Hand-over after the visit to the site-inspection contractor.

They carry survey instruments and small tools over building sites, verges and lawns, and through doorways. They want a bare tracked robot chassis: battery-driven, radio-controlled by someone walking behind or beside it, with a flat deck on top. They drill the deck for their own fixings. We expect to sell 200 a year.

**Size and load**
- Payload 100 kg. Clear flat area at least 700 x 380 mm, no higher than 450 mm above the ground.
- At most 1,200 mm long and 850 mm wide, over everything that sticks out.
- Empty mass 110 kg.

**Ground, fully laden**
- 80 mm clear under the machine between the tracks.
- Climbs a 100 mm kerb. Loose stones 20 mm high should not jolt the deck.
- Drives up and down 25 degree slopes, and holds there with the power off.
- Mean ground pressure under 20 kPa, for the lawns. No marks on indoor floors.

**Drive and supply**
- 48 V, with 2,000 W of drive power in all.
- At least 1 m/s on the level. From there it stops within 0.5 m of the stop button being hit.
- One hour of mixed driving per charge.
- For the payload: 12 V at 8 A, 48 V at 4 A, and a data line, all on the deck.

**Environment and safety**
- Rain, mud and hosing down: IP65.
- An emergency stop that the person behind can hit with a gloved hand.
- It must not drive off while plugged into its charger.

Our works cuts, folds, welds, turns and mills metal. Regular suppliers cover castings, forgings, extrusions, plastic and rubber mouldings, printed parts, gears, springs, heat treatment, coatings and circuit boards.

# The design

**What the laden weight asks of the tracks**

The brief allows 110 kg empty and 100 kg on top. My first sum of the groups comes to 125 kg: hull and covers 48, drives 24, arms 12, wheels and sprockets 10, battery 13, tracks 9, electrics 8, stop post 1. So I size everything for 225 kg, or 2.2 kN.

The lawn sets the track width. With 602 mm on the ground, two 80 mm tracks press with 2,200 / (2 x 602 x 80) = 23 kPa, which is too much. At 118 mm it is 15.5 kPa. The tracks are bought endless rubber belts; for indoor floors they need a non-marking rubber, which isn't specified yet. Their middles stand 606 mm apart, about the length on the ground, which keeps turning on the spot manageable.

The kerb sets the front. A 160 mm wheel inside the track has its axle 103 mm up, so a 100 mm kerb would meet the track almost level with the axle and simply stop it. I put the sprocket in front and raise it to 236 mm. The track then climbs at about 34 degrees, and a kerb up to 125 mm meets sloping rubber. Skirts and bow are cut back behind that run.

**Getting two drives between the walls**

On 25 degrees the slope pulls with 2,200 x sin 25 = 930 N. At the sprocket's 116.5 mm pitch radius that is 54 N m a side. A 1,000 W, 3,000 rpm motor gives 3.18 N m. Through 30:1 at 75% efficiency that makes 72 N m and 100 rpm, or 1.22 m/s. A 20:1 reducer at the same efficiency gives only 48 N m, and 40:1 only 0.92 m/s. The drivers' double current allows about 140 N m for short pushes.

Motors in line with the sprockets would keep more of the power. But each is 200 mm long with brake and encoder, and two of them leave 52 mm of the 452 mm between the wall doublers for both reducers. Worm reducers turn the motors lengthwise, and I accept the 25% loss. A motor brake of 2 N m would hold 60 N m at the sprocket, against 54, which is too little where someone may stand below. One of 3 N m holds 3 x 30 = 90.

A 25 mm shaft of 42CrMo4 carries the sprocket on two 6205 bearings. I estimate 840 N of preload in each run of the track; the peak drive pull adds 1.2 kN, so the sprocket pulls with up to 2.9 kN. It sits 43.5 mm outside the outer bearing, and the bearings are 32 mm apart: 2.9 x 75.5 / 32 = 6.8 kN on the outer one. That is below its static rating of about 7.8 kN, but not by much. A knock from a kerb comes on top, and 0.4 kN at the sprocket is enough to pass the rating. So this bearing is a weak spot: a larger one or a wider spacing must be worked out, and tested. The housing is turned from aluminium, with both seats bored in one chucking. The twelve-tooth sprocket is a lost-wax steel casting, since teeth and spokes then need no cutting; only the hub is machined.

**Following the ground with a taut track**

Rigid wheels would be lighter, but every stone would lift the deck. I hang the rear and middle wheel pairs on two bell cranks that share one pin, with a level coil-over damper between their horns. The spring's 320 N at 45 mm gives 14 N m. The front pair has a leading arm with a steeper damper: 825 N at 112 mm, or 92 N m. This spring carries the nose and also takes up slack in the track. The bogie arms end on rubber buffers, the front arm on its damper's bumper.

With one whole laden side on a bogie wheel, 1.1 kN acts 35 mm beyond the pin's collar. On the 20 mm journal that is 49 MPa, or 98 at twice the load, against about 205 for 304 stainless. Steel box tubes join opposite pins under the floor.

The rear idler stands on the ground and slides in a sloping box, 22 mm out and 8 mm in from its nominal place. A screw pushes it and two bolts clamp it. It is still unsprung, which keeps the tensioner simple but fails on stones, so this must change.

There are 20 wheels in a chassis, 4,000 a year, which justifies moulds. They are glass-filled nylon, moulded round a knurled aluminium insert, so the bearing's fit doesn't depend on the nylon. Cranks are laser-cut from 8 mm S355 and welded to turned bosses and axles. Bronze bushes, dampers, buffers and bearings are bought; the springs are coiled to order.

**A hull that stays shut**

A bolted frame with panels would need a seal at every joint. At 200 a year I prefer a welded steel hull: a 2.5 mm tub with four bends, 3 mm sides, and 6 mm doublers at the drives. It leaves two large openings, the deck and the rear panel. Their threads are drilled and tapped after welding, so distortion doesn't shift them.

Both covers sit on 3 mm foam, with 2 mm spacers at the screws, so tightening can't crush the seal. The deck is 4 mm aluminium. With 1 kN spread over its larger bay, 503 x 418 mm, it sags about 2 mm; at 3 mm thick it would sag nearly 5. A membrane breather keeps warming and cooling from pumping air through the gaskets.

The 48 V, 25 Ah battery stands low in the middle. The drivers lie on an aluminium plate on the floor, and the fuses, contactor and control board on another on the chin, so their heat reaches the skin. The stop button, gauge and charging socket face the person behind. The button cuts the battery; the drivers then brake on the energy of the motion and close the brakes at rest. The charger's plug bridges two pilot contacts that keep the contactor open.

That button is only 338 mm above the ground, and the person behind would have to stoop for it. So a second one stands 900 mm up, on a welded aluminium post at the right of the deck's rear edge. It faces upward, for a hand that drops on it. It opens the 12 V stop loop, which drops the contactor and makes the drivers brake in the same way. Three of the deck's screws, longer than the rest, hold the post's foot. A shove of 150 N at the button, 500 mm above the deck, makes 75 N m, or 0.5 kN on screws about 150 mm apart.

The drivers' supply cables run along the right wall and their signals along the left. None crosses a moving joint. Three sealed leads leave through the deck, each with its own plug; a fourth runs up the post. An aerial stands on each side wall, inside the track's loop.

**Building it and reaching it again**

Weld, tap, mask and powder-coat the hull. Screw each drive together on the bench, lower it in and push it out through its wall. Fit the inner top rollers, bogies, front arms and tensioners with their inner wheels. Slide the track on with the sprocket in it, add the outer wheels and tension it. Then come the electrics, the rear panel, the deck and the stop post.

With the chassis jacked up and the track slack, an outer wheel comes off after one screw. A track change means five outer wheels and the sprocket. The battery lies under 18 deck screws, three of which also hold the post.

**Against the brief**

- Length: met, 1,052 of 1,200 mm, from stop button to cleats. Width: met, 734 of 850 mm, over the wheel screws.
- Deck: met, 398 of 450 mm high, with about 815 x 430 mm clear of leads, post and screw heads, against 700 x 380. Holes drilled for the payload must be sealed by whoever drills them.
- Payload: met by calculation, if it is spread over the deck and not set on one point. 1 kN on the larger bay puts about 20 MPa in the deck, against about 190 for 5052-H32; the pivot pins bear 98 against 205.
- Mass: missed, 125 kg against 110. The hull is the place to save. It must lose 15 of its 48 kg, plus what the changes below add; I would weld it in aluminium, with walls and joints worked out anew.
- Clearance: met, about 100 mm under the skirts and 89 mm at the screw heads beside the tracks, against 80.
- Kerb: the shape allows it; the climb is to be tested.
- Stones: the sprung wheels have at least 26 mm of lift left when laden. The front spring is stiff and passes on part of the jolt: a 20 mm stone adds about 0.8 kN there. It must be softer; how much jolt then remains is to be tested. Missed at the idler, which passes it all on. It must be sprung too, with over 20 mm of lift; the track's tension then has to be worked out again.
- Slopes: holding with the nose uphill, met by calculation, 90 N m against 54. Climbing isn't shown: 72 leaves 18 N m a side for rolling resistance, which has to be measured; if it takes more, the motors must grow. Nose down it is partly missed: I allow 20 degrees, because braking could lift the tail, and a tall payload needs less. Steeper slopes are descended in reverse. The control board must enforce a limit worked out for the tallest payload; would reversing down suit the buyer?
- Ground pressure: met, 15.5 kPa against 20, over the tracks' full width; until they sink in, only the cleats bear. Floor marking: to be tested once the non-marking rubber is specified.
- Voltage and power: met, 48 V and two motors of 1,000 W.
- Speed: met, 1.2 m/s against 1. Stopping: braking takes 1.2² / (2 x 2.45) = 0.29 m of the 0.5. That leaves 0.17 s for contactor and drivers to respond, which is to be tested.
- Endurance: 1,200 Wh allows 1.2 kW on average for an hour; to be tested.
- Payload supplies: met, 12 V at 10 A against 8, 48 V at 5 A against 4, and data.
- IP65, stop circuit and charging interlock: to be tested.
- Radio: behind and beside, mainly rubber and nylon stand in the way. Ahead, the steel sprockets and the dampers shadow the aerials. Range is to be tested all round.
- Emergency stop: a 60 mm button on the post, 900 mm above the ground, for someone walking upright, and a 56 mm one in the middle of the rear panel, standing out beyond the deck's edge. Both have room for a glove. Reaching them at full speed is to be tested, and so is the post's height.

One more weak spot is heat. The closed hull has no fan, so on long climbs in hot weather the drives cut back. How long a laden climb can last must be worked out before release, and fins added to the hull if that is too short.

Not yet in the model that follows:

- Tilt limit for tall payloads: this holds up the release.
- Sprung idler, lighter hull: these too, since they alter the welded hull.
- Softer front spring, stronger shaft bearing, non-marking rubber: these hold it up as well.

design.py (build123d, millimetres) builds the pieces and their assembly, and ends with product, the parts list, where each made piece names the folder of its shop programs. Part 1 of 4:

FILE: design.py
"""Tracked robot chassis: welded hull, two sprung rubber tracks, two 48 V worm gear motors.

X runs forward from the idler axle, Y to the left, Z up from the floor.
"""

from collections import defaultdict
from math import asin, atan2, cos, degrees, dist, hypot, pi, radians, sin, tan

from build123d import *


# ---------------------------------------------------------------- sizes

# Axes, as (X, Z)
IDLER = (0, 103)
ROLLER = (262, 260)
SPROCKET = (744, 236)
BOGIE_PIVOT = (280, 125)
FRONT_PIVOT = (478, 125)
DAMPER_POST = (495, 266)
EYE_NUT = (0, 353)
BOGIE_HUB, BOGIE_EYE = (101, -29), (87, 45)  # from the pivot
FRONT_HUB = (124, -22)  # from the pivot
FRONT_DAMPER_ANGLE, FRONT_DAMPER_L = 45, 166

# Hull
HULL_W = 470
REAR_X, FRONT_X = -108, 866
WALL_TOP, SKIRT_Z, FLOOR_Z = 386, 101, 138
CHIN_Z, CHIN_ANGLE = 246, 30
BOW_Z, SKIRT_END = 216, 530  # bow and skirts lie well behind the climbing run of the track
SKIRT_LIP = 3  # the side plates stand proud of chin and bow
SIDE_T, TUB_T, TUB_BEND, DOUBLER_T = 3, 2.5, 3, 6
DOUBLER_X, DOUBLER_Z, DOUBLER_END = 225, (195, 300), 64
DOUBLER_WINDOWS = {(430, 246): (76, 60), (608, 240): (135, 74)}  # middle and size
FRAME_T, FRAME_W, FRAME_BAR_X = 6, 26, 434
BACKING_T, BACKING_Z = 5, (250, 385)
SPIGOT_D, WELD_PLAY, VENT_D = 20, 0.2, 4  # the play is for turned pieces
STOCK_PLAY = 1.1  # round what is welded in as rolled: EN 10219 allows tube 0.5 on a side, EN 10029 plate 0.9
CROSS_TUBE = dict(w=40, h=25, wall=2.5, r=5)  # EN 10219
BEAM, BEAM_AT = dict(w=40, h=30, wall=4, r=8), (111, 17)  # EN 10219; along and above the tensioner's axis
PAD_T, BEAM_PAD, EYE_PAD_D = 6, (64, 55), 50
BREATHER_AT, BREATHER_HEAD, BREATHER_ROOM = (40, -141), (15, 5), 24  # down the chin, and Y; across its flats, and high
AERIAL, AERIAL_AT = (44, 30), (125, 228)  # one on each side wall, sheltered inside the loop of the track
FITTING_THREAD, FITTING_STUD, FITTING_NUT = 12, 10, (15, 3)  # M12 x 1.5 on breather and aerials

# Covers
DECK_X, DECK_W, DECK_T = (-140, 870), 530, 4
DECK_SCREW_X, DECK_SCREW_PITCH, DECK_SCREW_ROWS, DECK_SCREW_Y = -95, 158, 7, 222
PANEL_Z, PANEL_T, PANEL_R = (247, 389), 2, 4
PANEL_SCREW_Y, PANEL_SCREW_Z, PANEL_SCREW_COLUMNS = 224, (258, 377), 7
WINDOW_W, WINDOW_Z, WINDOW_R = 424, (270, 367), 8
FOAM_T, FOAM_FITTED, RUBBER_T, RUBBER_FITTED = 3, 2, 1, 0.8
BONDED_SEAL, GASKET_SPACER = (8.5, 13.4, 1), (5.3, 10, FOAM_FITTED)
DEVICE_PLAY = 0.5  # of a round hole, before the coat
DEVICE_Z, DEVICE_Y = 338, 120
GAUGE_BEZEL, GAUGE_CUTOUT = (48, 29), (45.5, 26.5)  # the usual small panel meter
GAUGE_PLAY, GAUGE_BEAD = 0.4, 5
SOCKET_D, SOCKET_FLANGE, SOCKET_SCREWS = 20, 32, 23  # WS20
SOCKET_FLANGE_T, SOCKET_CAP_Z, SOCKET_CAP_STUD = 3, (6, 18), (5, 2)
CAP_STRAP_W, CAP_STRAP_T, CAP_STRAP_REACH = 10, 0.8, 23
KNOB_D, KNOB_STROKE, SWITCH_HOLE, SWITCH_SCREWS = 56, 8, 23, 48  # ED125
GLAND_X, GLAND_PITCH, GLAND_THREAD = -22, 50, 16  # M16 x 1.5
LEAD_D, PLUG_D, PLUG_L, MARKER_L = 8, 15, 62, 56

# Stop post
POST_FOOT = [(-134, -262), (78, -262), (78, -212), (-78, -212), (-78, -58), (-134, -58)]  # over three of the deck's screws
POST_AT, POST_ANGLE, POST_L, POST_PLATE_T, POST_HEAD = (-125, -170), (40, 5), 400, 8, (50, 100)
POST_LEAD, POST_GLAND, POST_SADDLE_Z = (-110, -150), (-55, -150), (560, 760)
BUTTON_BOX, BUTTON_LUGS, BUTTON_ENTRY, BUTTON_KNOB = (68, 68, 52), (16, 100, 4), (18, 14), (60, 33)
BUTTON_NECK = (12, 18, 4)  # neck, the collar that holds the knob under the box's roof, and the height of each
BUTTON_SCREWS = [(0, -42), (0, 42)]

# Track and sprocket
TRACK_Y, TRACK_W, TRACK_LINKS, TRACK_PITCH = 303, 118, 36, 61
BAND_T, CLEAT_H, CLEAT_SHOULDER, CLEAT_EDGE_H = 12, 11, 44, 4
TREAD_PAD, TREAD_PAD_H, TREAD_RIB, FLEX_GROOVE = (30, 22), 5, 2.5, 4
HORN_L, HORN_H, HORN_Y, DRIVE_BAR_H = 44, 30, (13, 32), 14
TEETH, SPOKES, SPOKE_W, SPOKE_ANGLE = 12, 6, 10, 7
SPROCKET_HUB_D, SPROCKET_HUB_L, SPROCKET_RIM_W, SPROCKET_RIM_H = 44, 38, 20, 8
SPOKE_DEPTH = (20, 13)  # at hub and rim
TOOTH_ROOT, TOOTH_TIP = 23, 10

# Wheels
ROAD_WHEEL_D, ROAD_RIM, ROAD_RIBS = 146, 15, 6
IDLER_WHEEL_D, IDLER_RIM, IDLER_RIBS = 160, 11, 9
WHEEL_W, WHEEL_GAP, WHEEL_HUB_D, WHEEL_WEB_Z, WHEEL_WALL = 24, 70, 66, 14, 4
WHEEL_BEARING, WHEEL_SEAT_Z = (20, 27, 42, 16), 2  # 3004, whose two rows take the horns' tilt: bore, inner ring, outside, width
WHEEL_CLIP = (44.5, 1.85, 1.75)  # DIN 472 42: groove, its width, thickness
WHEEL_PRESS, WHEEL_LIP_D, INSERT_LEAD_IN = 0.03, 36, 0.3  # P7
INSERT_D, INSERT_GROOVE, INSERT_COVER = 48, (46.4, 8, 12), 3  # the groove's diameter, from and to; the nylon round the insert
WHEEL_SIDE_WALL, WHEEL_SLOPE, WHEEL_DRAFT = 3.4, 2, 0.4
RIB_TOP, RIB_W, SWEPT_RIB_W, RIB_SWEEP, RIB_SWEEP_R = 20.5, (4.2, 3), (3.4, 2.4), 24, 45  # widths at root and top
AXLE_D, AXLE_BOSS_D, SLIP_FIT, CLAMP_GAP = 20, 26, 0.03, 0.5
END_WASHER, EYE_WASHER = (9, 28, 3), (8.4, 24, 2)  # ISO 7094 and ISO 7093, M8
PIVOT_WASHER = (8.4, 30, 3)
END_THREAD = 18

# Arms and dampers
CRANK_T, ARM_W, CRANK_ROUNDS = 8, 66, (24, 21, 13)  # rounds at pivot, hub and eye
PIVOT_D, PIVOT_COLLAR_D, PIVOT_BOSS_D = 20, 30, 32
BUSH_D, BUSH_L, BUSH_FLANGE, BUSH_PRESS = 23, 15, (26, 1.5), 0.05  # ISO 4379
PIVOT_CORD, BOGIE_CORD = 2, 3.5  # O-rings round the flanges: at each end of a pin, and between the bogie's arms
RUNNING_FIT, END_PLAY, EYE_PLAY = 0.05, 0.15, 0.5  # the arms' end play is between bare faces: boss ends and pin collars are masked
EYE_PIN_D, EYE_BUSH_D, EYE_D, EYE_W = 14, 16, 22, 12  # the eye passes through the thread of the preload rings
STUD_D, POST_D = 20, 25
DAMPER_L, DAMPER_BUMP, DAMPER_DROOP = 174, 36, 6  # as it stands in the bogie
DAMPER_D, DAMPER_TUBE, DAMPER_ROD_D, DAMPER_THREAD_L = 28, (16, 102), 10, 26  # the tube starts clear of the washer on the damper post
SEAT_D, RING_T, SPRING_SEATS = 44, 5, (28, 146)
BOGIE_SPRING = dict(wire=6, outer=43, active_coils=9, free_length=129)  # 29 N/mm, 320 N as fitted
FRONT_SPRING = dict(wire=7, outer=46, active_coils=8, free_length=126)  # 52 N/mm, 825 N as fitted: it carries the nose and keeps the track taut
BOGIE_DROOP = 11  # degrees that the spring can press a wheel down into the track, laden and at its least tension
REAR_BUFFER, MIDDLE_BUFFER = (25, 20, 6), (40, 20, 8)  # diameter, height and stud
STRIKE_PAD, BUFFER_SEAT_W, BUFFER_SEAT_END = (30, 40), 30, 15
STOP_R, HORN_PAD_W, NOSE_ROUND = 134, 44, 8  # the middle arm's horn runs on past its eye to a square pad, so far from the pivot
LUG_W, LUG_T = 42, 8

# Tensioner, along its axis from the idler axle
TENSION_ANGLE = 30
TENSION_OUT, TENSION_IN = 22, 8  # out as the track stretches with age, in to take it off
BOX_W, BOX_H, BOX_WALL, BOX_R, BOX_X = 50, 35, 2, 4, (65, 182)  # EN 10219, with its seam in the floor
SLIDER_W, SLIDER_H, SLIDER_X = 45, 28, (-18, 173)  # 3 above the box's floor, to clear the seam
SLIDER_CHAMFER = 2.5  # clears the box's inner corners, and leads in
CLAMP_BOLTS, CLAMP_SLOT, CLAMP_THREAD = (113, 163), 8.5, 19
END_PLATE_T, TENSION_SCREW_L, TENSION_SCREW_OFF = 8, 45, 25  # backed off so far, it leaves plate and locknut

# Drive
RATIO = 30
SHAFT_D, SHAFT_SEAT_D, SHAFT_COLLAR_D, SHAFT_THREAD, SLEEVE_D = 25, 25.01, 31, 21, 32
SHAFT_BEARING, BEARING_SPAN = (25, 33.6, 52, 15), 32  # 6205
SHAFT_CLIP = (55, 2.15, 2)  # DIN 472 52
SEAL_D, SEAL_W = 47, 7
SLEEVE_CORD, SLEEVE_ROOM = 1.5, (27.4, 2)  # the O-ring between sleeve and shaft
FLANGE_D, FLANGE_T, BARREL_D, HOUSING_L, HOUSING_SHOULDER = 116, 17, 66, 68, 58
WALL_PCD, COUNTERBORE = 100, (15, 9)  # the counterbore is DIN 974, for M8
DOWEL_D, DOWEL_L, DOWEL_OUT, DOWEL_AT, DOWEL_PRESS, DOWEL_PLAY = 6, 16, 5, (49, 157.5), 0.02, 0.5  # its place as radius and angle
REDUCER_PILOT, PILOT_DEPTH, REDUCER_PCD, REDUCER_W = 80, 3.5, 95, 100  # size 063 worm reducer
WORM_OFFSET, REDUCER_INPUT, REDUCER_HUB_L, REDUCER_THREAD = 63, 95, 112, 14
ORING_CORD, ORING_ROOM_D, ORING_ROOM_H = 5, 79, 4  # it lies round the barrel, in the doubler's hole
KEY_W, KEY_H, KEYSEAT, KEYWAY = 8, 7, 4, 3.3  # DIN 6885 A for a 25 shaft
KEYSEAT_W = 7.97  # P9
SPROCKET_KEY_L, REDUCER_KEY_L = 32, 63
CAP_T, CAP_CHAMFER, CAP_SINK = 6, 2, 17.92  # ISO 10642 M8
MOTOR_FRAME, MOTOR_PILOT, MOTOR_PCD, MOTOR_SHAFT = 80, 70, 90, 19  # 80 mm servo flange
MOTOR_L, BRAKE_L, ENCODER_L, MOTOR_FLANGE_T = 130, 42, 28, 10
MOTOR_LEADS = {"phases": (22, 12), "brake": (14, 5), "encoder": (16, 7)}  # thread of the socket, and the cable's diameter
MOTOR_SOCKET_H, PLUG_GRIP, PLUG_TAIL = 12, 10, 40

# Battery and electrics
BATTERY, BATTERY_X = (230, 330, 150), 280
TRAY_T, TRAY_H, TRAY_PLAY = 1.5, 25, 1
STRAP_W, STRAP_T, STRAP_FOOT, STRAP_PITCH, STRAP_STUD_Y = 40, 2, 34, 130, 188
STUD_L, STRAP_STUD_L, STUD_FLANGE, STUD_HOLE = 20, 15, (13, 1.5), 14  # M6, welded inside so that no hole lets water in
STUD_WASHER = (6.4, 17, 3)  # DIN 7349
PLATE_T = 6
DRIVER_PLATE, DRIVER_PLATE_X, DRIVER_PLATE_STUDS = (206, 210), 552, (178, 180)
DRIVER, DRIVER_Y, DRIVER_SCREWS = (150, 96, 40), 53, (138, 60)
BRAKE_RESISTOR, BRAKE_RESISTOR_XS, BRAKE_RESISTOR_STUDS, BRAKE_RESISTOR_FOOT = (60, 190, 30), (690, 754), 168, 2
EQUIPMENT_PLATE, EQUIPMENT_AT, CHIN_STUDS = (160, 414), 102, (130, 388)
FOOT_T = 3
DEVICES = {  # on the equipment plate
    "Main fuse": (38, -145),
    "Contactor": (38, -55),
    "Bus bar": (38, 36),
    "Converter": (32, 136),
    "Control converter": (6, 22),
    "Auxiliary fuse": (-36, -165),
    "Charge fuse": (-8, -165),
    "Payload fuse": (-8, -108),
    "Precharge resistor": (-38, -100),
    "Precharge relay": (-62, -48),
    "Receiver": (-40, 15),
}
FEET = {"Main fuse": 76, "Contactor": 62, "Bus bar": 76, "Converter": 86, "Control converter": 56, "Receiver": 58}  # between two M4 screws
FEET |= dict.fromkeys(("Auxiliary fuse", "Charge fuse", "Payload fuse", "Precharge relay"), 40)
RESISTOR_FEET, RESISTOR_FOOT_T = (21.4, 39.7), 2  # HS50: two M3 screws on a diagonal
BOARD, BOARD_R, BOARD_AT, BOARD_SCREWS, BOARD_T = (64, 120), 3, (-42, 115), (54, 110), 1.6
STANDOFF_H, STANDOFF_STUD = 8, 5
BOARD_SOCKETS = {"supply": (24, 45), "right driver": (24, 31), "left driver": (24, 13.5), "payload": (24, -2), "coil": (24, -14), "relay": (24, -26), "stop": (24, -38), "receiver": (-8, -48)}
BOARD_SOCKETS |= {"charger": (-24, -40), "resistors": (-1, 53), "post": (-24, -15)}
SOCKET_PITCH = {"PH": 2, "XH": 2.5, "VH": 3.96}  # JST series
SADDLE_X, SADDLE_Y, SADDLE_ROOM, SADDLE_WALL = (185, 280, 408), 217, 16, 2

# Metric threads: pitch and clearance hole
PITCH = {3: 0.5, 4: 0.7, 5: 0.8, 6: 1, 8: 1.25, 10: 1.5}
CLEAR = {3: 3.4, 4: 4.5, 5: 5.5, 6: 6.6, 8: 9}
LEAD_IN, CENTRE_D = 0.5, 5
EDGE_BREAK = 0.3  # on both faces of deck, side plates and rear panel; cut by their programs and not drawn

# ---------------------------------------------------------------- sizes that follow

WALL_Y = HULL_W / 2
TUB_W = HULL_W - 2 * SIDE_T
DOUBLER_Y = WALL_Y - SIDE_T - DOUBLER_T
FLOOR_TOP = FLOOR_Z + TUB_T
DECK_Z = WALL_TOP + FRAME_T + FOAM_FITTED
PANEL_X = REAR_X - FOAM_FITTED - PANEL_T
OVERHANG = TRACK_Y - WALL_Y
BOSS_L = WHEEL_GAP + 2 * WHEEL_SEAT_Z
RING_Y = BOSS_L / 2 + WHEEL_BEARING[3]  # outer face of a wheel bearing, from the track's middle
JOURNAL_L = ARM_W + 2 * (BUSH_FLANGE[1] + END_PLAY)
HALF_BOSS_L = ARM_W / 2 - BUSH_FLANGE[1]
EYE_PIN_L = EYE_W + 2 * EYE_PLAY
CRANK_Y = (ARM_W - CRANK_T) / 2  # the middle of a crank, from the track's middle
BOGIE_FITTED, FRONT_FITTED = (SPRING_SEATS[1] - SPRING_SEATS[0] + length - DAMPER_L for length in (DAMPER_L, FRONT_DAMPER_L))
PITCH_R = TEETH * TRACK_PITCH / (2 * pi)
SPROCKET_R = round(PITCH_R - BAND_T / 2, 1)
SPROCKET_ROOT_R = SPROCKET_R - DRIVE_BAR_H - 0.5
FLANGE_Y = DOUBLER_Y - FLANGE_T
REDUCER_Y = FLANGE_Y - REDUCER_W / 2
INNER_BEARING_Z = HOUSING_SHOULDER - BEARING_SPAN - SHAFT_BEARING[3]  # from the housing's inner face
SLEEVE_L = TRACK_Y - SPROCKET_HUB_L / 2 - FLANGE_Y - HOUSING_SHOULDER
SHAFT_END = TRACK_Y + SPROCKET_HUB_L / 2 - FLANGE_Y - 0.5
COLLAR_Z = (INNER_BEARING_Z + SHAFT_BEARING[3], HOUSING_SHOULDER - SHAFT_BEARING[3])
KEYSEATS = [(-REDUCER_W / 2, REDUCER_KEY_L), (TRACK_Y - FLANGE_Y, SPROCKET_KEY_L)]
BOX_DROP = (BOX_H - SLIDER_H) / 2 - BOX_WALL  # the bolts draw the slider up against the box's roof
BEAM_L = 2 * (TRACK_Y - PAD_T) - BOX_W
BEAM_VENT = (WALL_Y + BEAM_L / 2) / 2  # outside the hull
HOUSING_STEP = (ORING_ROOM_D - 1, FLANGE_T + DOUBLER_T - ORING_ROOM_H)
CLAMP_SLOTS = [(x - TENSION_OUT + (CLAMP_SLOT - 8) / 2, x + TENSION_IN - (CLAMP_SLOT - 8) / 2) for x in CLAMP_BOLTS]
STRAP_H = TRAY_T + BATTERY[2] + 2 * FOAM_FITTED + STRAP_T


def plus(a, b):
    return (a[0] + b[0], a[1] + b[1])


def polar(r, angle):
    return (r * cos(radians(angle)), r * sin(radians(angle)))


def bearing_of(a, b=(0, 0)):
    """The direction of a, seen from b, in degrees."""
    return degrees(atan2(a[1] - b[1], a[0] - b[0]))


def corners(dx, dy):
    return [(sx * dx / 2, sy * dy / 2) for sx in (-1, 1) for sy in (-1, 1)]


def stern(lip, bottom_z):
    """Rear wall and chin, as (X, Z)."""
    return [(REAR_X, WALL_TOP), (REAR_X, CHIN_Z - lip), (REAR_X + (CHIN_Z - lip - bottom_z) / tan(radians(CHIN_ANGLE)), bottom_z)]


def bow(lip):
    """Bow and front wall, as (X, Z)."""
    return [(FRONT_X - BOW_Z + FLOOR_Z, FLOOR_Z - lip), (FRONT_X, BOW_Z - lip), (FRONT_X, WALL_TOP)]


def on_tensioner(along, above):
    return plus(IDLER, plus(polar(along, TENSION_ANGLE), polar(above, TENSION_ANGLE + 90)))


REAR_WHEEL = plus(BOGIE_PIVOT, (-BOGIE_HUB[0], BOGIE_HUB[1]))
MIDDLE_WHEEL = plus(BOGIE_PIVOT, BOGIE_HUB)
FRONT_WHEEL = plus(FRONT_PIVOT, FRONT_HUB)
REAR_EYE = plus(BOGIE_PIVOT, (-BOGIE_EYE[0], BOGIE_EYE[1]))
MIDDLE_EYE = plus(BOGIE_PIVOT, BOGIE_EYE)
LOWER_EYE = plus(DAMPER_POST, polar(FRONT_DAMPER_L, -FRONT_DAMPER_ANGLE))
FRONT_EYE = (LOWER_EYE[0] - FRONT_PIVOT[0], LOWER_EYE[1] - FRONT_PIVOT[1])

# The rear arm lifts until the buffer on its axle meets the pad under the idler box; the pad on the middle arm's horn meets its buffer at the same angle.
PIVOT_ALONG, PIVOT_ABOVE = polar(dist(BOGIE_PIVOT, IDLER), bearing_of(BOGIE_PIVOT, IDLER) - TENSION_ANGLE)
BUMP_ABOVE = -(BOX_DROP + BOX_H / 2 + PAD_T + REAR_BUFFER[1] + LUG_T + AXLE_BOSS_D / 2)
BUMP_SLANT = degrees(asin((BUMP_ABOVE - PIVOT_ABOVE) / hypot(*BOGIE_HUB)))
BOGIE_LIFT = BUMP_SLANT - TENSION_ANGLE - bearing_of(BOGIE_HUB)
BUFFER_X = round(PIVOT_ALONG - hypot(*BOGIE_HUB) * cos(radians(BUMP_SLANT)))
HORN_ANGLE = bearing_of(BOGIE_EYE)
LUG_ANGLE = HORN_ANGLE + BOGIE_LIFT
LUG_AT = plus(plus(BOGIE_PIVOT, polar(STOP_R, LUG_ANGLE)), polar(PAD_T + MIDDLE_BUFFER[1] + LUG_T / 2, LUG_ANGLE + 90))

TUB_LINE = stern(0, FLOOR_Z) + bow(0)
STRAP_Y = BATTERY[1] / 2 + TRAY_PLAY + TRAY_T + STRAP_T + 1
STRAP_LINE = [(-STRAP_Y - STRAP_FOOT, STRAP_T), (-STRAP_Y, STRAP_T), (-STRAP_Y, STRAP_H), (STRAP_Y, STRAP_H), (STRAP_Y, STRAP_T), (STRAP_Y + STRAP_FOOT, STRAP_T)]
TRAY_HALF = [size / 2 + TRAY_PLAY + TRAY_T for size in BATTERY[:2]]
TRAY_WALLS = [([(-a, TRAY_H), (-a, 0), (a, 0), (a, TRAY_H)], 2 * b - 8 * TRAY_T) for a, b in (TRAY_HALF, TRAY_HALF[::-1])]
DECK_LAST_X = DECK_SCREW_X + (DECK_SCREW_ROWS - 1) * DECK_SCREW_PITCH
DECK_SCREWS = [(DECK_SCREW_X + k * DECK_SCREW_PITCH, s * DECK_SCREW_Y) for k in range(DECK_SCREW_ROWS) for s in (-1, 1)]
DECK_SCREWS += [(x, s * DECK_SCREW_Y / 3) for x in (DECK_SCREW_X, DECK_LAST_X) for s in (-1, 1)]
POST_SCREWS = [DECK_SCREWS[k] for k in (0, 2, 14)]  # the three at the rear right corner
PANEL_OUTLINE = ((HULL_W, PANEL_Z[1] - PANEL_Z[0]), PANEL_R, (0, sum(PANEL_Z) / 2))  # size, corner radius, middle
WINDOW = ((WINDOW_W, WINDOW_Z[1] - WINDOW_Z[0]), WINDOW_R, (0, sum(WINDOW_Z) / 2))
BATTERY_PAD = ((STRAP_W, BATTERY[1] - 20), 2, (0, 0))
PANEL_COLUMNS = [PANEL_SCREW_Y * (2 * k / (PANEL_SCREW_COLUMNS - 1) - 1) for k in range(PANEL_SCREW_COLUMNS)]
PANEL_SCREWS = [(y, PANEL_SCREW_Z[1]) for y in PANEL_COLUMNS] + [(y, PANEL_SCREW_Z[0]) for y in PANEL_COLUMNS if y]
PANEL_SCREWS += [(s * PANEL_SCREW_Y, sum(PANEL_SCREW_Z) / 2) for s in (-1, 1)]
SOCKET_HOLES = [polar(SOCKET_SCREWS / 2**0.5, 90 * k) for k in range(4)]
GLANDS = [(GLAND_X, k * GLAND_PITCH) for k in (-1, 0, 1)] + [POST_GLAND]
BUNDLE = [polar((LEAD_D + 0.2) / 3**0.5, angle) for angle in (90, 210, 330)]
FLANGE_HOLES = [polar(REDUCER_PCD / 2, 45 + 90 * k) for k in range(4)]
WALL_HOLES = [polar(WALL_PCD / 2, 90 * k) for k in range(4)]
MOTOR_HOLES = [polar(MOTOR_PCD / 2, 45 + 90 * k) for k in range(4)]
STRAP_XS = [BATTERY_X + s * STRAP_PITCH / 2 for s in (-1, 1)]
STRAP_STUDS = [(x, s * STRAP_STUD_Y) for x in STRAP_XS for s in (-1, 1)]
RESISTOR_STUDS = [(x, s * BRAKE_RESISTOR_STUDS / 2) for x in BRAKE_RESISTOR_XS for s in (-1, 1)]
DRIVER_HOLES = [plus((0, s * DRIVER_Y), p) for s in (-1, 1) for p in corners(*DRIVER_SCREWS)]
DEVICE_HOLES = [plus(DEVICES[name], (0, s * span / 2)) for name, span in FEET.items() for s in (-1, 1)]
RESISTOR_LUGS = corners(*RESISTOR_FEET)[::3]
RESISTOR_HOLES = [plus(DEVICES["Precharge resistor"], p) for p in RESISTOR_LUGS]
BOARD_HOLES = [plus(BOARD_AT, p) for p in corners(*BOARD_SCREWS)]
DRIVER_PLATE_TAPS = {4: DRIVER_HOLES}
EQUIPMENT_PLATE_TAPS = {4: DEVICE_HOLES, 3: BOARD_HOLES + RESISTOR_HOLES}

# The inside of the chin, at the middle of the equipment plate: x runs down the slope.
CHIN_MIDDLE = plus(plus(TUB_LINE[1], polar(EQUIPMENT_AT, -CHIN_ANGLE)), polar(TUB_T, 90 - CHIN_ANGLE))
CHIN = Pos(CHIN_MIDDLE[0], 0, CHIN_MIDDLE[1]) * Rot(0, CHIN_ANGLE, 0)

# The breather stands on the chin's outside, z pointing out.
BREATHER_X, BREATHER_Z = plus(TUB_LINE[1], polar(BREATHER_AT[0], -CHIN_ANGLE))
BREATHER_PLACE = Pos(BREATHER_X, BREATHER_AT[1], BREATHER_Z) * Rot(0, 180 + CHIN_ANGLE, 0)

# What the track wraps, anticlockwise from the sprocket
WRAPPED = [(SPROCKET, SPROCKET_R), (ROLLER, ROAD_WHEEL_D / 2), (IDLER, IDLER_WHEEL_D / 2), (FRONT_WHEEL, IDLER_WHEEL_D / 2)]

# ---------------------------------------------------------------- features

CUT = Mode.SUBTRACT
ON_BASE = (Align.CENTER, Align.CENTER, Align.MIN)


def barrel(d, z0, z1, mode=Mode.ADD):
    """A cylinder on the Z axis."""
    with Locations((0, 0, z0)):
        Cylinder(d / 2, z1 - z0, align=ON_BASE, mode=mode)


def block(dx, dy, z0, z1, mode=Mode.ADD):
    """A box about the Z axis."""
    with Locations((0, 0, z0)):
        Box(dx, dy, z1 - z0, align=ON_BASE, mode=mode)


def prism(across_flats, z0, z1, mode=Mode.ADD):
    """A hexagon on the Z axis."""
    with BuildSketch(Plane.XY.offset(z0)) as hexagon:
        RegularPolygon(across_flats / 2, 6, major_radius=False)
    extrude(hexagon.sketch, z1 - z0, mode=mode)


def break_rims(part, size, *rims):
    """Chamfers the round edges given as (diameter, z)."""
    circles = part.edges().filter_by(GeomType.CIRCLE)
    chamfer([e for e in circles for d, z in rims if abs(e.radius - d / 2) < 1e-3 and (e.arc_center - Vector(0, 0, z)).length < 1e-3], size)


def drill_depth(d, depth):
    """How deep the tap drill's full diameter goes for a blind thread."""
    return depth + 4 * PITCH[d]


def blind_thread(d, depth):
    """A tapped hole down from the present place, with the tap drill's run-out and point."""
    core, floor = round(d - PITCH[d] + 0.01, 1), drill_depth(d, depth)
    barrel(d, -depth, 0, CUT)
    barrel(core, -floor, -depth, CUT)
    with Locations((0, 0, -floor)):
        Cone(0, core / 2, core / 2 / tan(radians(70)), align=(Align.CENTER, Align.CENTER, Align.MAX), mode=CUT)


def holes(d, places):
    """Round holes in the present sketch."""
    with Locations(*places):
        Circle(d / 2, mode=CUT)


def rounded(size, radius, middle, mode=Mode.ADD):
    """A rounded rectangle in the present sketch."""
    with Locations(middle):
        RectangleRounded(*size, radius, mode=mode)


def tangents(circles):
    """For a band round the circles: the direction in which it leaves each one, as the angle of its outward normal."""
    return [bearing_of(b, a) - 90 + degrees(asin((ra - rb) / dist(a, b))) for (a, ra), (b, rb) in zip(circles, circles[1:] + circles[:1])]


def wrap(circles, grow=0):
    """The face inside a taut band round the circles, which are listed anticlockwise."""
    leave = tangents(circles)
    with BuildSketch() as face:
        with BuildLine():
            for k, (centre, r) in enumerate(circles):
                following, next_r = circles[(k + 1) % len(circles)]
                sweep_angle = (leave[k] - leave[k - 1]) % 360
                ThreePointArc(*(plus(centre, polar(r + grow, leave[k - 1] + share * sweep_angle)) for share in (0, 0.5, 1)))
                Line(plus(centre, polar(r + grow, leave[k])), plus(following, polar(next_r + grow, leave[k])))
        make_face()
    return face.sketch


def bent_strip(line, thickness, radius, side):
    """The section of bent sheet. One face follows the line; the metal lies to its left (side 1) or right (-1)."""
    ways = [bearing_of(b, a) for a, b in zip(line, line[1:])]
    turns = [0, *((b - a + 180) % 360 - 180 for a, b in zip(ways, ways[1:])), 0]
    other = [plus(p, polar(thickness / cos(radians(t / 2)), w - t / 2 + 90 * side)) for p, w, t in zip(line, ways + ways[-1:], turns)]
    with BuildSketch() as strip:
        Polygon(*(line + other[::-1])[::side], align=None)
        for p, q, turn in list(zip(line, other, turns))[1:-1]:
            inner, outer = (q, p) if turn * side > 0 else (p, q)
            fillet(strip.vertices().sort_by_distance((*inner, 0))[0], radius)
            fillet(strip.vertices().sort_by_distance((*outer, 0))[0], radius + thickness)
    return strip.sketch


def ring(bore, outside, length, lead_in=0):
    with BuildPart() as part:
        barrel(outside, 0, length)
        barrel(bore, 0, length, CUT)
        if lead_in:
            break_rims(part, lead_in, *((d, z) for d in (bore, outside) for z in (0, length)))
    return part.part


# ---------------------------------------------------------------- hull


def stock_window(at, angle, w, h, radius):
    """For rolled stock, in the present sketch. The stock bears on the upper side, as its load presses it; the weld fills the play."""
    with Locations(Pos(at) * Rot(0, 0, angle) * Pos(0, -STOCK_PLAY / 2)):
        RectangleRounded(w + STOCK_PLAY, h + STOCK_PLAY, radius, mode=CUT)


def wall_holes(drive_d):
    """What passes through both side plate and doubler."""
    holes(SPIGOT_D, [ROLLER, DAMPER_POST])
    holes(drive_d, [SPROCKET])
    holes(CLEAR[8], [plus(SPROCKET, p) for p in WALL_HOLES])
    stock_window(LUG_AT, LUG_ANGLE, LUG_W, LUG_T, 0.3)


def make_side_plate():
    with BuildPart() as part:
        with BuildSketch() as plate:
            Polygon(*stern(SKIRT_LIP, SKIRT_Z), (SKIRT_END, SKIRT_Z), *bow(SKIRT_LIP), align=None)
            fillet([v for v in plate.vertices() if v.Y < FLOOR_Z], 20)
            wall_holes(BARREL_D + 0.5)
            holes(SPIGOT_D, [BOGIE_PIVOT, FRONT_PIVOT])
            holes(CLEAR[8], [EYE_NUT])
            holes(FITTING_THREAD + DEVICE_PLAY, [AERIAL_AT])
            stock_window(on_tensioner(*BEAM_AT), TENSION_ANGLE, BEAM["w"], BEAM["h"], 1.5 * BEAM["wall"])
        extrude(amount=SIDE_T)
    return part.part


def make_wall_doubler():
    """Spreads the loads of roller, damper and drive over the wall."""
    r = (DOUBLER_Z[1] - DOUBLER_Z[0]) / 2
    with BuildPart() as part:
        with BuildSketch():
            add(wrap([((DOUBLER_X + r, DOUBLER_Z[0] + r), r), (SPROCKET, DOUBLER_END)]))
            wall_holes(ORING_ROOM_D)
            holes(DOWEL_D + DOWEL_PLAY, [plus(SPROCKET, polar(DOWEL_AT[0], s * DOWEL_AT[1])) for s in (-1, 1)])  # one for each side's housing
            for middle, size in DOUBLER_WINDOWS.items():
                with Locations(middle):
                    SlotOverall(*size, mode=CUT)
        extrude(amount=DOUBLER_T)
    return part.part


def make_tub():
    """Rear wall, chin, floor, bow and front wall, bent from one blank."""
    with BuildPart() as part:
        extrude(Plane.XZ * bent_strip(TUB_LINE, TUB_T, TUB_BEND, 1), TUB_W / 2, both=True)
        with BuildSketch(Plane.YZ.offset(REAR_X)):
            rounded(*WINDOW)
            with Locations(*PANEL_SCREWS):
                Circle(CLEAR[5] / 2)
        extrude(amount=TUB_T, mode=CUT)
        with Locations(BREATHER_PLACE):
            barrel(FITTING_THREAD + DEVICE_PLAY, -TUB_T, 0, CUT)
    return part.part


def make_backing_frame():
    """Behind the rear wall, it gives the panel's screws their thread, which is cut in the welded hull."""
    with BuildPart() as part:
        with BuildSketch():
            rounded((TUB_W - 2, BACKING_Z[1] - BACKING_Z[0]), PANEL_R, (0, sum(BACKING_Z) / 2))
            rounded(*WINDOW, CUT)
            holes(5, PANEL_SCREWS)
        extrude(amount=BACKING_T)
    return part.part


def make_eye_pad():
    return ring(CLEAR[8], EYE_PAD_D, PAD_T)


def rim(screw_d):
    """The hull's upper rim with its cross bar."""
    with BuildSketch() as face:
        with Locations(((REAR_X + FRONT_X) / 2, 0)):
            RectangleRounded(FRONT_X - REAR_X, HULL_W, 1)
        for x0, x1 in ((REAR_X + FRAME_W, FRAME_BAR_X - FRAME_W / 2), (FRAME_BAR_X + FRAME_W / 2, FRONT_X - FRAME_W)):
            with Locations(((x0 + x1) / 2, 0)):
                RectangleRounded(x1 - x0, HULL_W - 2 * FRAME_W, 8, mode=CUT)
        holes(screw_d, DECK_SCREWS)
    return face.sketch


def make_top_frame():
    """Its threads are drilled and tapped in the welded hull, from a jig with the deck's pattern."""
    with BuildPart() as part:
        extrude(rim(5), FRAME_T)
    return part.part


def make_deck_gasket():
    with BuildPart() as part:
        extrude(rim(GASKET_SPACER[1]), FOAM_T)
    return part.part


def make_deck():
    with BuildPart() as part:
        with BuildSketch():
            with Locations((sum(DECK_X) / 2, 0)):
                RectangleRounded(DECK_X[1] - DECK_X[0], DECK_W, 2)
            holes(CLEAR[5], DECK_SCREWS)
            holes(GLAND_THREAD + DEVICE_PLAY, GLANDS)
        extrude(amount=DECK_T)
    return part.part


def panel_face(screw_d):
    """Seen from behind: x runs to the robot's right, y up."""
    with BuildSketch() as face:
        rounded(*PANEL_OUTLINE)
        holes(screw_d, PANEL_SCREWS)
    return face.sketch


def make_rear_panel():
    with BuildPart() as part:
        with BuildSketch():
            add(panel_face(CLEAR[5]))
            holes(SWITCH_HOLE, [(0, DEVICE_Z)])
            holes(CLEAR[5], [plus((0, DEVICE_Z), p) for p in SWITCH_HOLES])
            holes(SOCKET_D + DEVICE_PLAY, [(DEVICE_Y, DEVICE_Z)])
            holes(CLEAR[3], [plus((DEVICE_Y, DEVICE_Z), p) for p in SOCKET_HOLES])
            with Locations((-DEVICE_Y, DEVICE_Z)):
                Rectangle(*GAUGE_CUTOUT, mode=CUT)
        extrude(amount=PANEL_T)
    return part.part


def make_panel_gasket():
    with BuildPart() as part:
        with BuildSketch():
            add(panel_face(GASKET_SPACER[1]))
            rounded(*WINDOW, CUT)
        extrude(amount=FOAM_T)
    return part.part


def post_face():
    """The foot of the stop post, in the deck's X and Y."""
    with BuildSketch() as face:
        Polygon(*POST_FOOT, align=None)
        fillet(face.vertices(), 6)
        holes(CLEAR[5], POST_SCREWS)
    return face.sketch


def make_post_foot():
    with BuildPart() as part:
        extrude(post_face(), POST_PLATE_T)
    return part.part


def make_post_seal():
    """Keeps water from the deck's screw holes under the foot."""
    with BuildPart() as part:
        extrude(post_face(), RUBBER_T)
    return part.part


def make_stop_post():
    """An extruded angle, which shelters the button's lead in its corner."""
    size, wall = POST_ANGLE
    with BuildPart() as part:
        with BuildSketch():
            Polygon((0, 0), (size, 0), (size, wall), (wall, wall), (wall, size), (0, size), align=None)
        extrude(amount=POST_L)
    return part.part


def make_post_head():
    """Tapped for the button's box, whose cable entry passes through it."""
    with BuildPart() as part:
        with BuildSketch():
            RectangleRounded(*POST_HEAD, 5)
            holes(BUTTON_ENTRY[0] + 1, [(0, 0)])
            holes(5, BUTTON_SCREWS)
        extrude(amount=POST_PLATE_T)
    return part.part


def vented_box(length, vent_z, w, h, wall, r):
    """Box section along z. The hole in its underside lets the last weld close, and drains it."""
    with BuildPart() as part:
        with BuildSketch():
            RectangleRounded(w, h, r)
            RectangleRounded(w - 2 * wall, h - 2 * wall, r - wall, mode=CUT)
        extrude(amount=length / 2, both=True)
        with Locations(Pos(0, 0, vent_z) * Rot(90, 0, 0)):
            barrel(VENT_D, 0, h, CUT)
    return part.part


def make_cross_tube():
    """Butts between the skirts, with its flats behind the collars of two pivot pins; nothing enters its raw bore."""
    return vented_box(TUB_W, 0, **CROSS_TUBE)


def make_idler_beam():
    return vented_box(BEAM_L, BEAM_VENT, **BEAM)


def make_beam_pad():
    """Leads the beam's moments into the corners of the thin idler box."""
    with BuildPart() as part:
        with BuildSketch():
            RectangleRounded(*BEAM_PAD, 5)
        extrude(amount=PAD_T)
    return part.part


def stub(spigot_d, spigot_l, collar_d, collar_l, journal_d, journal_l):
    """A pin for welding in: spigot below z = 0, then collar and journal, with M8 in its end."""
    end = collar_l + journal_l
    with BuildPart() as part:
        barrel(spigot_d - WELD_PLAY, -spigot_l, 0)
        barrel(collar_d, 0, collar_l)
        barrel(journal_d, collar_l, end)
        break_rims(part, LEAD_IN, (spigot_d - WELD_PLAY, -spigot_l), (journal_d, end))
        with Locations((0, 0, end)):
            blind_thread(8, END_THREAD)
    return part.part


def make_pivot_pin():
    """The spigot only locates it in the skirt. The weld round its collar lies over the cross tube's flats, and leads the moment straight into them."""
    return stub(SPIGOT_D, SIDE_T - LEAD_IN, PIVOT_COLLAR_D, OVERHANG - JOURNAL_L / 2, PIVOT_D - RUNNING_FIT, JOURNAL_L)


def make_roller_axle():
    return stub(SPIGOT_D, SIDE_T + DOUBLER_T + 5, AXLE_BOSS_D, OVERHANG - RING_Y, AXLE_D - SLIP_FIT, 2 * RING_Y - CLAMP_GAP)


def make_damper_post():
    return stub(SPIGOT_D, SIDE_T + DOUBLER_T + 5, POST_D, OVERHANG - EYE_PIN_L / 2, EYE_PIN_D - RUNNING_FIT, EYE_PIN_L)


def make_stop_lug():
    """Carries the middle arm's buffer, in the plane of its crank; y runs outward from the buffer."""
    inner, outer = DOUBLER_Y - 5 - (TRACK_Y - CRANK_Y), LUG_W / 2
    with BuildPart() as part:
        with BuildSketch():
            with Locations((0, (inner + outer) / 2)):
                RectangleRounded(LUG_W, outer - inner, 2)
            Circle(MIDDLE_BUFFER[2] / 2, mode=CUT)
        extrude(amount=LUG_T)
    return part.part


# ---------------------------------------------------------------- tensioner


def make_idler_box():
    """x runs along the tensioner, z up."""
    with BuildPart() as part:
        with BuildSketch(Plane.YZ.offset(BOX_X[0])):
            RectangleRounded(BOX_W, BOX_H, BOX_R)
            RectangleRounded(BOX_W - 2 * BOX_WALL, BOX_H - 2 * BOX_WALL, BOX_R - BOX_WALL, mode=CUT)
        extrude(amount=BOX_X[1] - BOX_X[0])
        with BuildSketch():
            for start, end in CLAMP_SLOTS:
                SlotCenterPoint(((start + end) / 2, 0), (end, 0), CLAMP_SLOT)
        extrude(amount=BOX_H, mode=CUT)
    return part.part


def make_end_plate():
    with BuildPart() as part:
        with BuildSketch():
            RectangleRounded(BOX_H - BOX_WALL, BOX_W - BOX_WALL, BOX_R - BOX_WALL / 2)
            Circle(10 / 2, mode=CUT)
        extrude(amount=END_PLATE_T)
    return part.part


def make_strike_pad():
    """Spreads the rear buffer's blow over the floor of the idler box."""
    with BuildPart() as part:
        with BuildSketch():
            RectangleRounded(*STRIKE_PAD, 3)
        extrude(amount=PAD_T)
    return part.part


def make_slider():
    """x runs along the tensioner from the axle, z up."""
    with BuildPart() as part:
        with Locations((sum(SLIDER_X) / 2, 0, 0)):
            Box(SLIDER_X[1] - SLIDER_X[0], SLIDER_W, SLIDER_H)
        chamfer(part.edges().filter_by(Axis.Z).group_by(Axis.X)[-1], SLIDER_CHAMFER)
        chamfer(part.faces().sort_by(Axis.Z)[-1].edges().sort_by(Axis.X)[1:], SLIDER_CHAMFER)
        with Locations(Rot(90, 0, 0)):
            barrel(AXLE_D, -SLIDER_W, SLIDER_W, CUT)
        chamfer(part.edges().filter_by(GeomType.CIRCLE), LEAD_IN)
        with Locations(*((x, 0, SLIDER_H / 2) for x in CLAMP_BOLTS)):
            blind_thread(8, CLAMP_THREAD)
        with Locations(Rot(0, 90, 0)):
            barrel(6, SLIDER_X[0], 0, CUT)  # for the axle's set screw
    return part.part


def make_idler_spacer():
    return ring(AXLE_D, AXLE_BOSS_D, (BOSS_L - SLIDER_W) / 2, LEAD_IN)


# ---------------------------------------------------------------- arms and dampers


def crank_holes(hub, eye):
    holes(PIVOT_BOSS_D + WELD_PLAY, [(0, 0)])
    holes(AXLE_BOSS_D + WELD_PLAY, [hub])
    holes(EYE_PIN_D, [eye])


def bell_crank(*horn_ends):
    """An arm to the hub, and a horn out to each of these circles."""
    at_pivot, at_hub, _ = CRANK_ROUNDS
    with BuildSketch() as plate:
        for end in ((BOGIE_HUB, at_hub), *horn_ends):
            add(wrap([((0, 0), at_pivot), end]))
        fillet(plate.vertices().sort_by_distance((BOGIE_HUB[0] / 2, 5, 0))[0], 12)
        crank_holes(BOGIE_HUB, BOGIE_EYE)
    return plate.sketch


def make_bogie_crank():
    """Of the rear arm."""
    with BuildPart() as part:
        extrude(bell_crank((BOGIE_EYE, CRANK_ROUNDS[2])), CRANK_T)
    return part.part


def make_middle_crank():
    """Its horn ends in a nose, with a step that locates the pad."""
    nose = plus(polar(STOP_R + HORN_PAD_W / 2 - NOSE_ROUND, HORN_ANGLE), polar(NOSE_ROUND, HORN_ANGLE - 90))
    with BuildPart() as part:
        extrude(bell_crank((BOGIE_EYE, CRANK_ROUNDS[2]), (nose, NOSE_ROUND + 1)), CRANK_T)
        with Locations(Rot(0, 0, HORN_ANGLE) * Pos(STOP_R - HORN_PAD_W / 2, 0)):
            Box(2 * HORN_PAD_W, HORN_PAD_W, CRANK_T, align=Align.MIN, mode=CUT)
    return part.part


def make_horn_pad():
    """Meets the whole face of the middle buffer. With one laden side on the middle wheel, the rubber bears 690 N, 0.55 MPa; at 2 g, 1.25 MPa."""
    with BuildPart() as part:
        with BuildSketch():
            RectangleRounded(HORN_PAD_W, HORN_PAD_W, 3)
        extrude(amount=PAD_T)
    return part.part


def make_front_crank():
    with BuildPart() as part:
        with BuildSketch():
            add(wrap(list(zip([(0, 0), FRONT_HUB, FRONT_EYE], CRANK_ROUNDS))))
            crank_holes(FRONT_HUB, FRONT_EYE)
        extrude(amount=CRANK_T)
    return part.part


def make_buffer_seat():
    """Lies on the rear arm's axle and butts on its crank; y runs outward from the track's middle. The buffer swings with the damper's eye, and so never meets it."""
    crank = ARM_W / 2 - CRANK_T
    with BuildPart() as part:
        with BuildSketch():
            with Locations((0, (crank - BUFFER_SEAT_END) / 2)):
                RectangleRounded(BUFFER_SEAT_W, crank + BUFFER_SEAT_END, 2)
            Circle(REAR_BUFFER[2] / 2, mode=CUT)
        extrude(amount=LUG_T)
    return part.part


def make_bogie_boss():
    return ring(BUSH_D, PIVOT_BOSS_D, HALF_BOSS_L, LEAD_IN)


def make_front_boss():
    return ring(BUSH_D, PIVOT_BOSS_D, ARM_W, LEAD_IN)


def make_roller_spacer():
    """Its ends bear on the bearings' inner rings."""
    return ring(AXLE_D, AXLE_BOSS_D, BOSS_L, LEAD_IN)


def make_damper_stud():
    return stub(EYE_PIN_D, CRANK_T, STUD_D, ARM_W / 2 - CRANK_T - EYE_PIN_L / 2, EYE_PIN_D - RUNNING_FIT, EYE_PIN_L)


def axle(middle_d):
    """A little shorter than what it carries, so that the end screws clamp the bearings."""
    half, d = RING_Y - CLAMP_GAP, AXLE_D - SLIP_FIT
    with BuildPart() as part:
        barrel(d, -half, half)
        barrel(middle_d, -BOSS_L / 2, BOSS_L / 2)
        break_rims(part, LEAD_IN, (d, -half), (d, half))
        with Locations(Pos(0, 0, half), Pos(0, 0, -half) * Rot(180, 0, 0)):
            blind_thread(8, END_THREAD)
    return part.part


def make_arm_axle():
    """Fast in its crank, so that either wheel comes off with one key. The weld lies on the inner side, away from the bearing seat."""
    return axle(AXLE_BOSS_D)


def make_idler_axle():
    return axle(AXLE_D - SLIP_FIT)


def make_bush():
    with BuildPart() as part:
        barrel(BUSH_D + BUSH_PRESS, BUSH_FLANGE[1] - BUSH_L, 0)
        barrel(BUSH_FLANGE[0], 0, BUSH_FLANGE[1])
        barrel(PIVOT_D, -BUSH_L, BUSH_L, CUT)
        break_rims(part, LEAD_IN, (BUSH_D + BUSH_PRESS, BUSH_FLANGE[1] - BUSH_L), (PIVOT_D, BUSH_FLANGE[1]))
    return part.part


def damper_eye(z):
    with Locations(Pos(0, 0, z) * Rot(0, 90, 0)):
        barrel(EYE_D, -EYE_W / 2, EYE_W / 2)
        barrel(EYE_BUSH_D, -EYE_W, EYE_W, CUT)


def make_damper_bush():
    return ring(EYE_PIN_D, EYE_BUSH_D, EYE_W)


def make_damper_body():
    with BuildPart() as part:
        barrel(DAMPER_D, *DAMPER_TUBE)
        barrel(EYE_W - 2, 0, DAMPER_TUBE[0])
        damper_eye(0)
        barrel(20, 30, DAMPER_TUBE[1] - 8, CUT)
        barrel(DAMPER_ROD_D + RUNNING_FIT, 30, DAMPER_TUBE[1], CUT)
        break_rims(part, 1, *((DAMPER_D, z) for z in DAMPER_TUBE))
    return part.part


def make_damper_rod():
    piston = DAMPER_TUBE[1] - 8 - DAMPER_DROOP
    with BuildPart() as part:
        barrel(20 - RUNNING_FIT, piston - 8, piston)
        barrel(DAMPER_ROD_D, piston, SPRING_SEATS[1])
        barrel(SEAT_D, SPRING_SEATS[1], SPRING_SEATS[1] + 4)
        barrel(EYE_W - 2, SPRING_SEATS[1], DAMPER_L)
        damper_eye(DAMPER_L)
    return part.part


def make_damper_bumper():
    return ring(DAMPER_ROD_D, 24, SPRING_SEATS[1] - DAMPER_TUBE[1] - DAMPER_BUMP)

def make_preload_ring():
    with BuildPart() as part:
        add(ring(DAMPER_D, SEAT_D, RING_T))
        with PolarLocations(SEAT_D / 2, 6):
            block(4, 5, 0, RING_T, CUT)  # for a hook spanner
    return part.part


def coil(fitted, wire, outer, **_):
    return ring(outer - 2 * wire, outer, fitted)


def make_bogie_spring():
    return coil(BOGIE_FITTED, **BOGIE_SPRING)


def make_front_spring():
    return coil(FRONT_FITTED, **FRONT_SPRING)


def buffer(d, height, stud):
    """Its stud is as long as it is thick."""
    with BuildPart() as part:
        barrel(d, 0, height)
        barrel(stud, -stud, 0)
        break_rims(part, 1, (d, height))
    return part.part


# ---------------------------------------------------------------- wheels


def wheel_section(d, rim_w):
    """An even wall folded into tread, rim, web and hub, open at the back (z = 0). Corners as (r, z, radius)."""
    r, hub, seat = d / 2, WHEEL_HUB_D / 2, INSERT_D / 2
    rim, top, web, slope = r - rim_w, WHEEL_W, WHEEL_WEB_Z, WHEEL_SLOPE
    wall, side = WHEEL_WALL, WHEEL_SIDE_WALL
    groove_d, low, high = INSERT_GROOVE
    front = [(r, 0, 0), (r - WHEEL_DRAFT, top, 5), (rim, top, 2.5), (rim - slope, web, 2), (hub + slope, web, 2), (hub, top, 2.5)]
    bore = [(seat, top, 0), (seat, high, 0), (groove_d / 2, high, 0), (groove_d / 2, low, 0), (seat, low, 0), (seat, 0, 0)]
    back = [(seat + INSERT_COVER - WHEEL_DRAFT, 0, 0), (seat + INSERT_COVER, top - wall, 1), (hub - side, top - wall, 1), (hub + slope - side, web - wall, 2 + side)]
    back += [(rim - slope + side, web - wall, 2 + side), (rim + side, top - wall, 1), (r - WHEEL_DRAFT - wall, top - wall, 1), (r - wall, 0, 0)]
    with BuildSketch() as section:
        Polygon(*(p[:2] for p in (front + bore + back)), align=None)
        for x, z, radius in front + back:
            if radius:
                fillet(section.vertices().sort_by_distance((x, z, 0))[0], radius)
    return section.sketch


def wheel(d, rim_w, ribs, swept):
    """Ribbed on both sides, and moulded round its insert."""
    r, hub, seat, rim = d / 2, WHEEL_HUB_D / 2, INSERT_D / 2, d / 2 - rim_w
    top, web = WHEEL_W - WHEEL_WALL / 2, WHEEL_WEB_Z - WHEEL_WALL / 2
    with BuildPart(mode=Mode.PRIVATE) as front_rib:
        for z, width in zip((WHEEL_WEB_Z - 1, RIB_TOP), SWEPT_RIB_W if swept else RIB_W):
            with BuildSketch(Plane.XY.offset(z)):
                if swept:
                    with BuildLine(mode=Mode.PRIVATE) as middle:
                        RadiusArc((hub + 0.5, 0), polar(rim - 1, -RIB_SWEEP), RIB_SWEEP_R)
                    SlotArc(middle.wire(), width)
                else:
                    with Locations(((hub + rim) / 2, 0)):
                        Rectangle(rim - hub + 3, width)
        loft()
    with BuildPart(mode=Mode.PRIVATE) as back_rib:
        with BuildSketch(Plane.YZ):
            Polygon((-1, 5), (1, 5), (1.3, top), (-1.3, top), align=None)
        extrude(amount=r)
        with BuildSketch(Plane.XZ):
            Polygon((seat + 2, 0), (r - 2.5, 0), (r - 2.5, top - 1), (rim + 2, top - 1), (rim, web), (hub, web), (hub - 2, top - 1), (seat + 2, top - 1), align=None)
        extrude(amount=2, both=True, mode=Mode.INTERSECT)
    with BuildPart() as part:
        revolve(Plane.XZ * wheel_section(d, rim_w), Axis.Z)
        with PolarLocations(0, ribs):
            add(front_rib.part)
        with PolarLocations(0, ribs, start_angle=RIB_SWEEP / 3 if swept else 180 / ribs):
            add(back_rib.part)
    return part.part


def make_wheel_insert():
    """Knurl and groove lock it in the nylon. The bearing goes in from the front, so that the guide horns push the wheel against the lip."""
    bore, groove_z = WHEEL_BEARING[2] - WHEEL_PRESS, WHEEL_SEAT_Z + WHEEL_BEARING[3]
    with BuildPart() as part:
        barrel(INSERT_D, 0, WHEEL_W)
        barrel(INSERT_D, *INSERT_GROOVE[1:], CUT)
        barrel(*INSERT_GROOVE)
        barrel(WHEEL_LIP_D, 0, WHEEL_SEAT_Z, CUT)
        barrel(bore, WHEEL_SEAT_Z, WHEEL_W, CUT)
        barrel(WHEEL_CLIP[0], groove_z, groove_z + WHEEL_CLIP[1], CUT)
        break_rims(part, INSERT_LEAD_IN, (bore, WHEEL_W))
    return part.part


ROAD_MOULDING = (ROAD_WHEEL_D, ROAD_RIM, ROAD_RIBS, False)
IDLER_MOULDING = (IDLER_WHEEL_D, IDLER_RIM, IDLER_RIBS, True)


def make_road_wheel():
    return wheel(*ROAD_MOULDING)


def make_idler_wheel():
    return wheel(*IDLER_MOULDING)


def inner_ring(bore, shoulder, outside, width):
    return ring(bore, shoulder, width)


def outer_ring(bore, shoulder, outside, width):
    """With its two seals, which lie a little below the faces."""
    with BuildPart() as part:
        barrel(outside, 0, width)
        barrel(shoulder + 0.1, 0, width, CUT)
        for z in (0, width - 0.4):
            barrel(outside - 5, z, z + 0.4, CUT)
        break_rims(part, 0.3, (outside, 0), (outside, width))
    return part.part


def circlip(groove, _, thickness):
    """DIN 472, as it sits in its groove."""
    r = groove / 2
    with BuildPart() as part:
        with BuildSketch():
            Circle(r)
            with Locations((0.8, 0)):
                Circle(r - 3.3, mode=CUT)
            with Locations(polar(r - 3.2, 17), polar(r - 3.2, -17)):
                Circle(2.8)
                Circle(1.2, mode=CUT)
            with Locations((r, 0)):
                Rectangle(20, 6, mode=CUT)
        extrude(amount=thickness)
    return part.part


# ---------------------------------------------------------------- track


def link_places(shift=0):
    """Where each link lies on the cord line, moved on by a share of the pitch; x is its outward normal. One drive bar lies in a gap of the sprocket."""
    cord = [(centre, r + BAND_T / 2) for centre, r in WRAPPED]
    leave, runs = tangents(cord), []
    for k, (centre, r) in enumerate(cord):
        following, next_r = cord[(k + 1) % len(cord)]
        runs.append((r * radians((leave[k] - leave[k - 1]) % 360), centre, r, leave[k - 1], True))
        runs.append((dist(plus(centre, polar(r, leave[k])), plus(following, polar(next_r, leave[k]))), centre, r, leave[k], False))
    length = sum(run[0] for run in runs)
    first = cord[0][1] * radians((SPOKE_ANGLE + 180 / TEETH - leave[-1]) % 360)
    places = []
    for k in range(TRACK_LINKS):
        s = (first + (k + shift) * length / TRACK_LINKS) % length
        for span, centre, r, start, curved in runs:
            if s <= span:
                angle = start + curved * degrees(s / r)
                places.append(Pos(plus(plus(centre, polar(r, angle)), polar(0 if curved else s, angle + 90))) * Rot(0, 0, angle))
                break
            s -= span
    return places


def make_track():
    """A link's x points outward, its y along the band, its z across."""
    outer, edge = BAND_T / 2, TRACK_W / 2 - 1
    tee = [(-21, 14), (-21, edge), (-4, edge), (-4, 48), (21, 46), (21, 27), (-4, 25), (-4, 14)]
    with BuildPart(mode=Mode.PRIVATE) as link:
        for turn in (1, -1):  # two T-shaped cleats, head to tail
            with BuildSketch(Plane.YZ):
                Polygon(*((turn * a, turn * b) for a, b in tee[::-1]), align=None)
            extrude(amount=outer + CLEAT_H, taper=8)
            with BuildSketch(Plane.XZ):  # they fall away to the track's edge
                shoulder = [(outer + CLEAT_H, CLEAT_SHOULDER), (outer + CLEAT_H, edge), (outer + CLEAT_EDGE_H, edge)]
                Polygon(*((x, turn * z) for x, z in shoulder[::turn]), align=None)
            extrude(amount=TRACK_PITCH / 2, both=True, mode=CUT)
        with BuildSketch(Plane.YZ):  # the middle pad, with a raised border and cross
            Rectangle(*TREAD_PAD)
        extrude(amount=outer + TREAD_PAD_H)
        with BuildSketch(Plane.YZ.offset(outer + TREAD_PAD_H)):
            Rectangle(*(size - 2 * TREAD_RIB for size in TREAD_PAD))
            for way in (-1, 1):
                Rectangle(hypot(*TREAD_PAD), TREAD_RIB, rotation=way * bearing_of(TREAD_PAD), mode=CUT)
        extrude(amount=-TREAD_RIB, mode=CUT)
        with BuildSketch():  # drive bar and guide horns
            Polygon((-2, -HORN_L / 2 - 2), (-2, HORN_L / 2 + 2), (-outer - HORN_H, 2.5), (-outer - HORN_H, -2.5), align=None)
        extrude(amount=HORN_Y[1], both=True)
        with Locations((-outer - DRIVE_BAR_H - HORN_H / 2, 0, 0)):
            Box(HORN_H, HORN_L, 2 * HORN_Y[0], mode=CUT)
    with BuildPart() as part:
        with BuildSketch():
            add(wrap(WRAPPED, BAND_T))
            add(wrap(WRAPPED, -WHEEL_DRAFT), mode=CUT)  # the wheels press in until their whole tread bears
        extrude(amount=TRACK_W / 2, both=True)
        with Locations(*link_places()):
            add(link.part)
        with Locations(*link_places(0.5)), Locations((outer, 0)):  # a flex groove between each two links
            Cylinder(FLEX_GROOVE / 2, TRACK_W, mode=CUT)
    return part.part


def sprocket_casting(stock):
    """With stock on the hub's faces, which are turned."""
    root, inside, hub, half = SPROCKET_ROOT_R, SPROCKET_ROOT_R - SPROCKET_RIM_H, SPROCKET_HUB_D / 2, SPROCKET_RIM_W / 2
    with BuildPart() as part:
        with BuildSketch() as outline:
            Circle(inside)
            with PolarLocations(0, SPOKES):
                Rectangle(SPROCKET_R, SPOKE_W, align=(Align.MIN, Align.CENTER), mode=CUT)
            Circle(hub + 3, mode=CUT)
            fillet(outline.vertices(), 4)
        windows = extrude(amount=SPROCKET_HUB_L, both=True, mode=Mode.PRIVATE)
        with BuildSketch():
            Circle(root)
            with PolarLocations(0, TEETH):
                Polygon((root - 2, -TOOTH_ROOT / 2 - 0.5), (SPROCKET_R, -TOOTH_TIP / 2), (SPROCKET_R, TOOTH_TIP / 2), (root - 2, TOOTH_ROOT / 2 + 0.5), align=None)
        extrude(amount=SPROCKET_HUB_L, both=True)
        add(windows, mode=CUT)
        side = [(0, SPROCKET_HUB_L / 2 + stock), (hub, SPROCKET_HUB_L / 2 + stock), (hub, SPOKE_DEPTH[0] / 2), (inside - 5, SPOKE_DEPTH[1] / 2), (inside + 1, half), (SPROCKET_R, half)]
        with BuildSketch(Plane.XZ) as section:
            Polygon(*((r, -z) for r, z in side), *side[::-1], align=None)
            fillet([v for v in section.sketch_local.vertices() if (v.X, abs(v.Y)) == side[2]], 2)
        revolve(axis=Axis.Z, mode=Mode.INTERSECT)
    return part.part
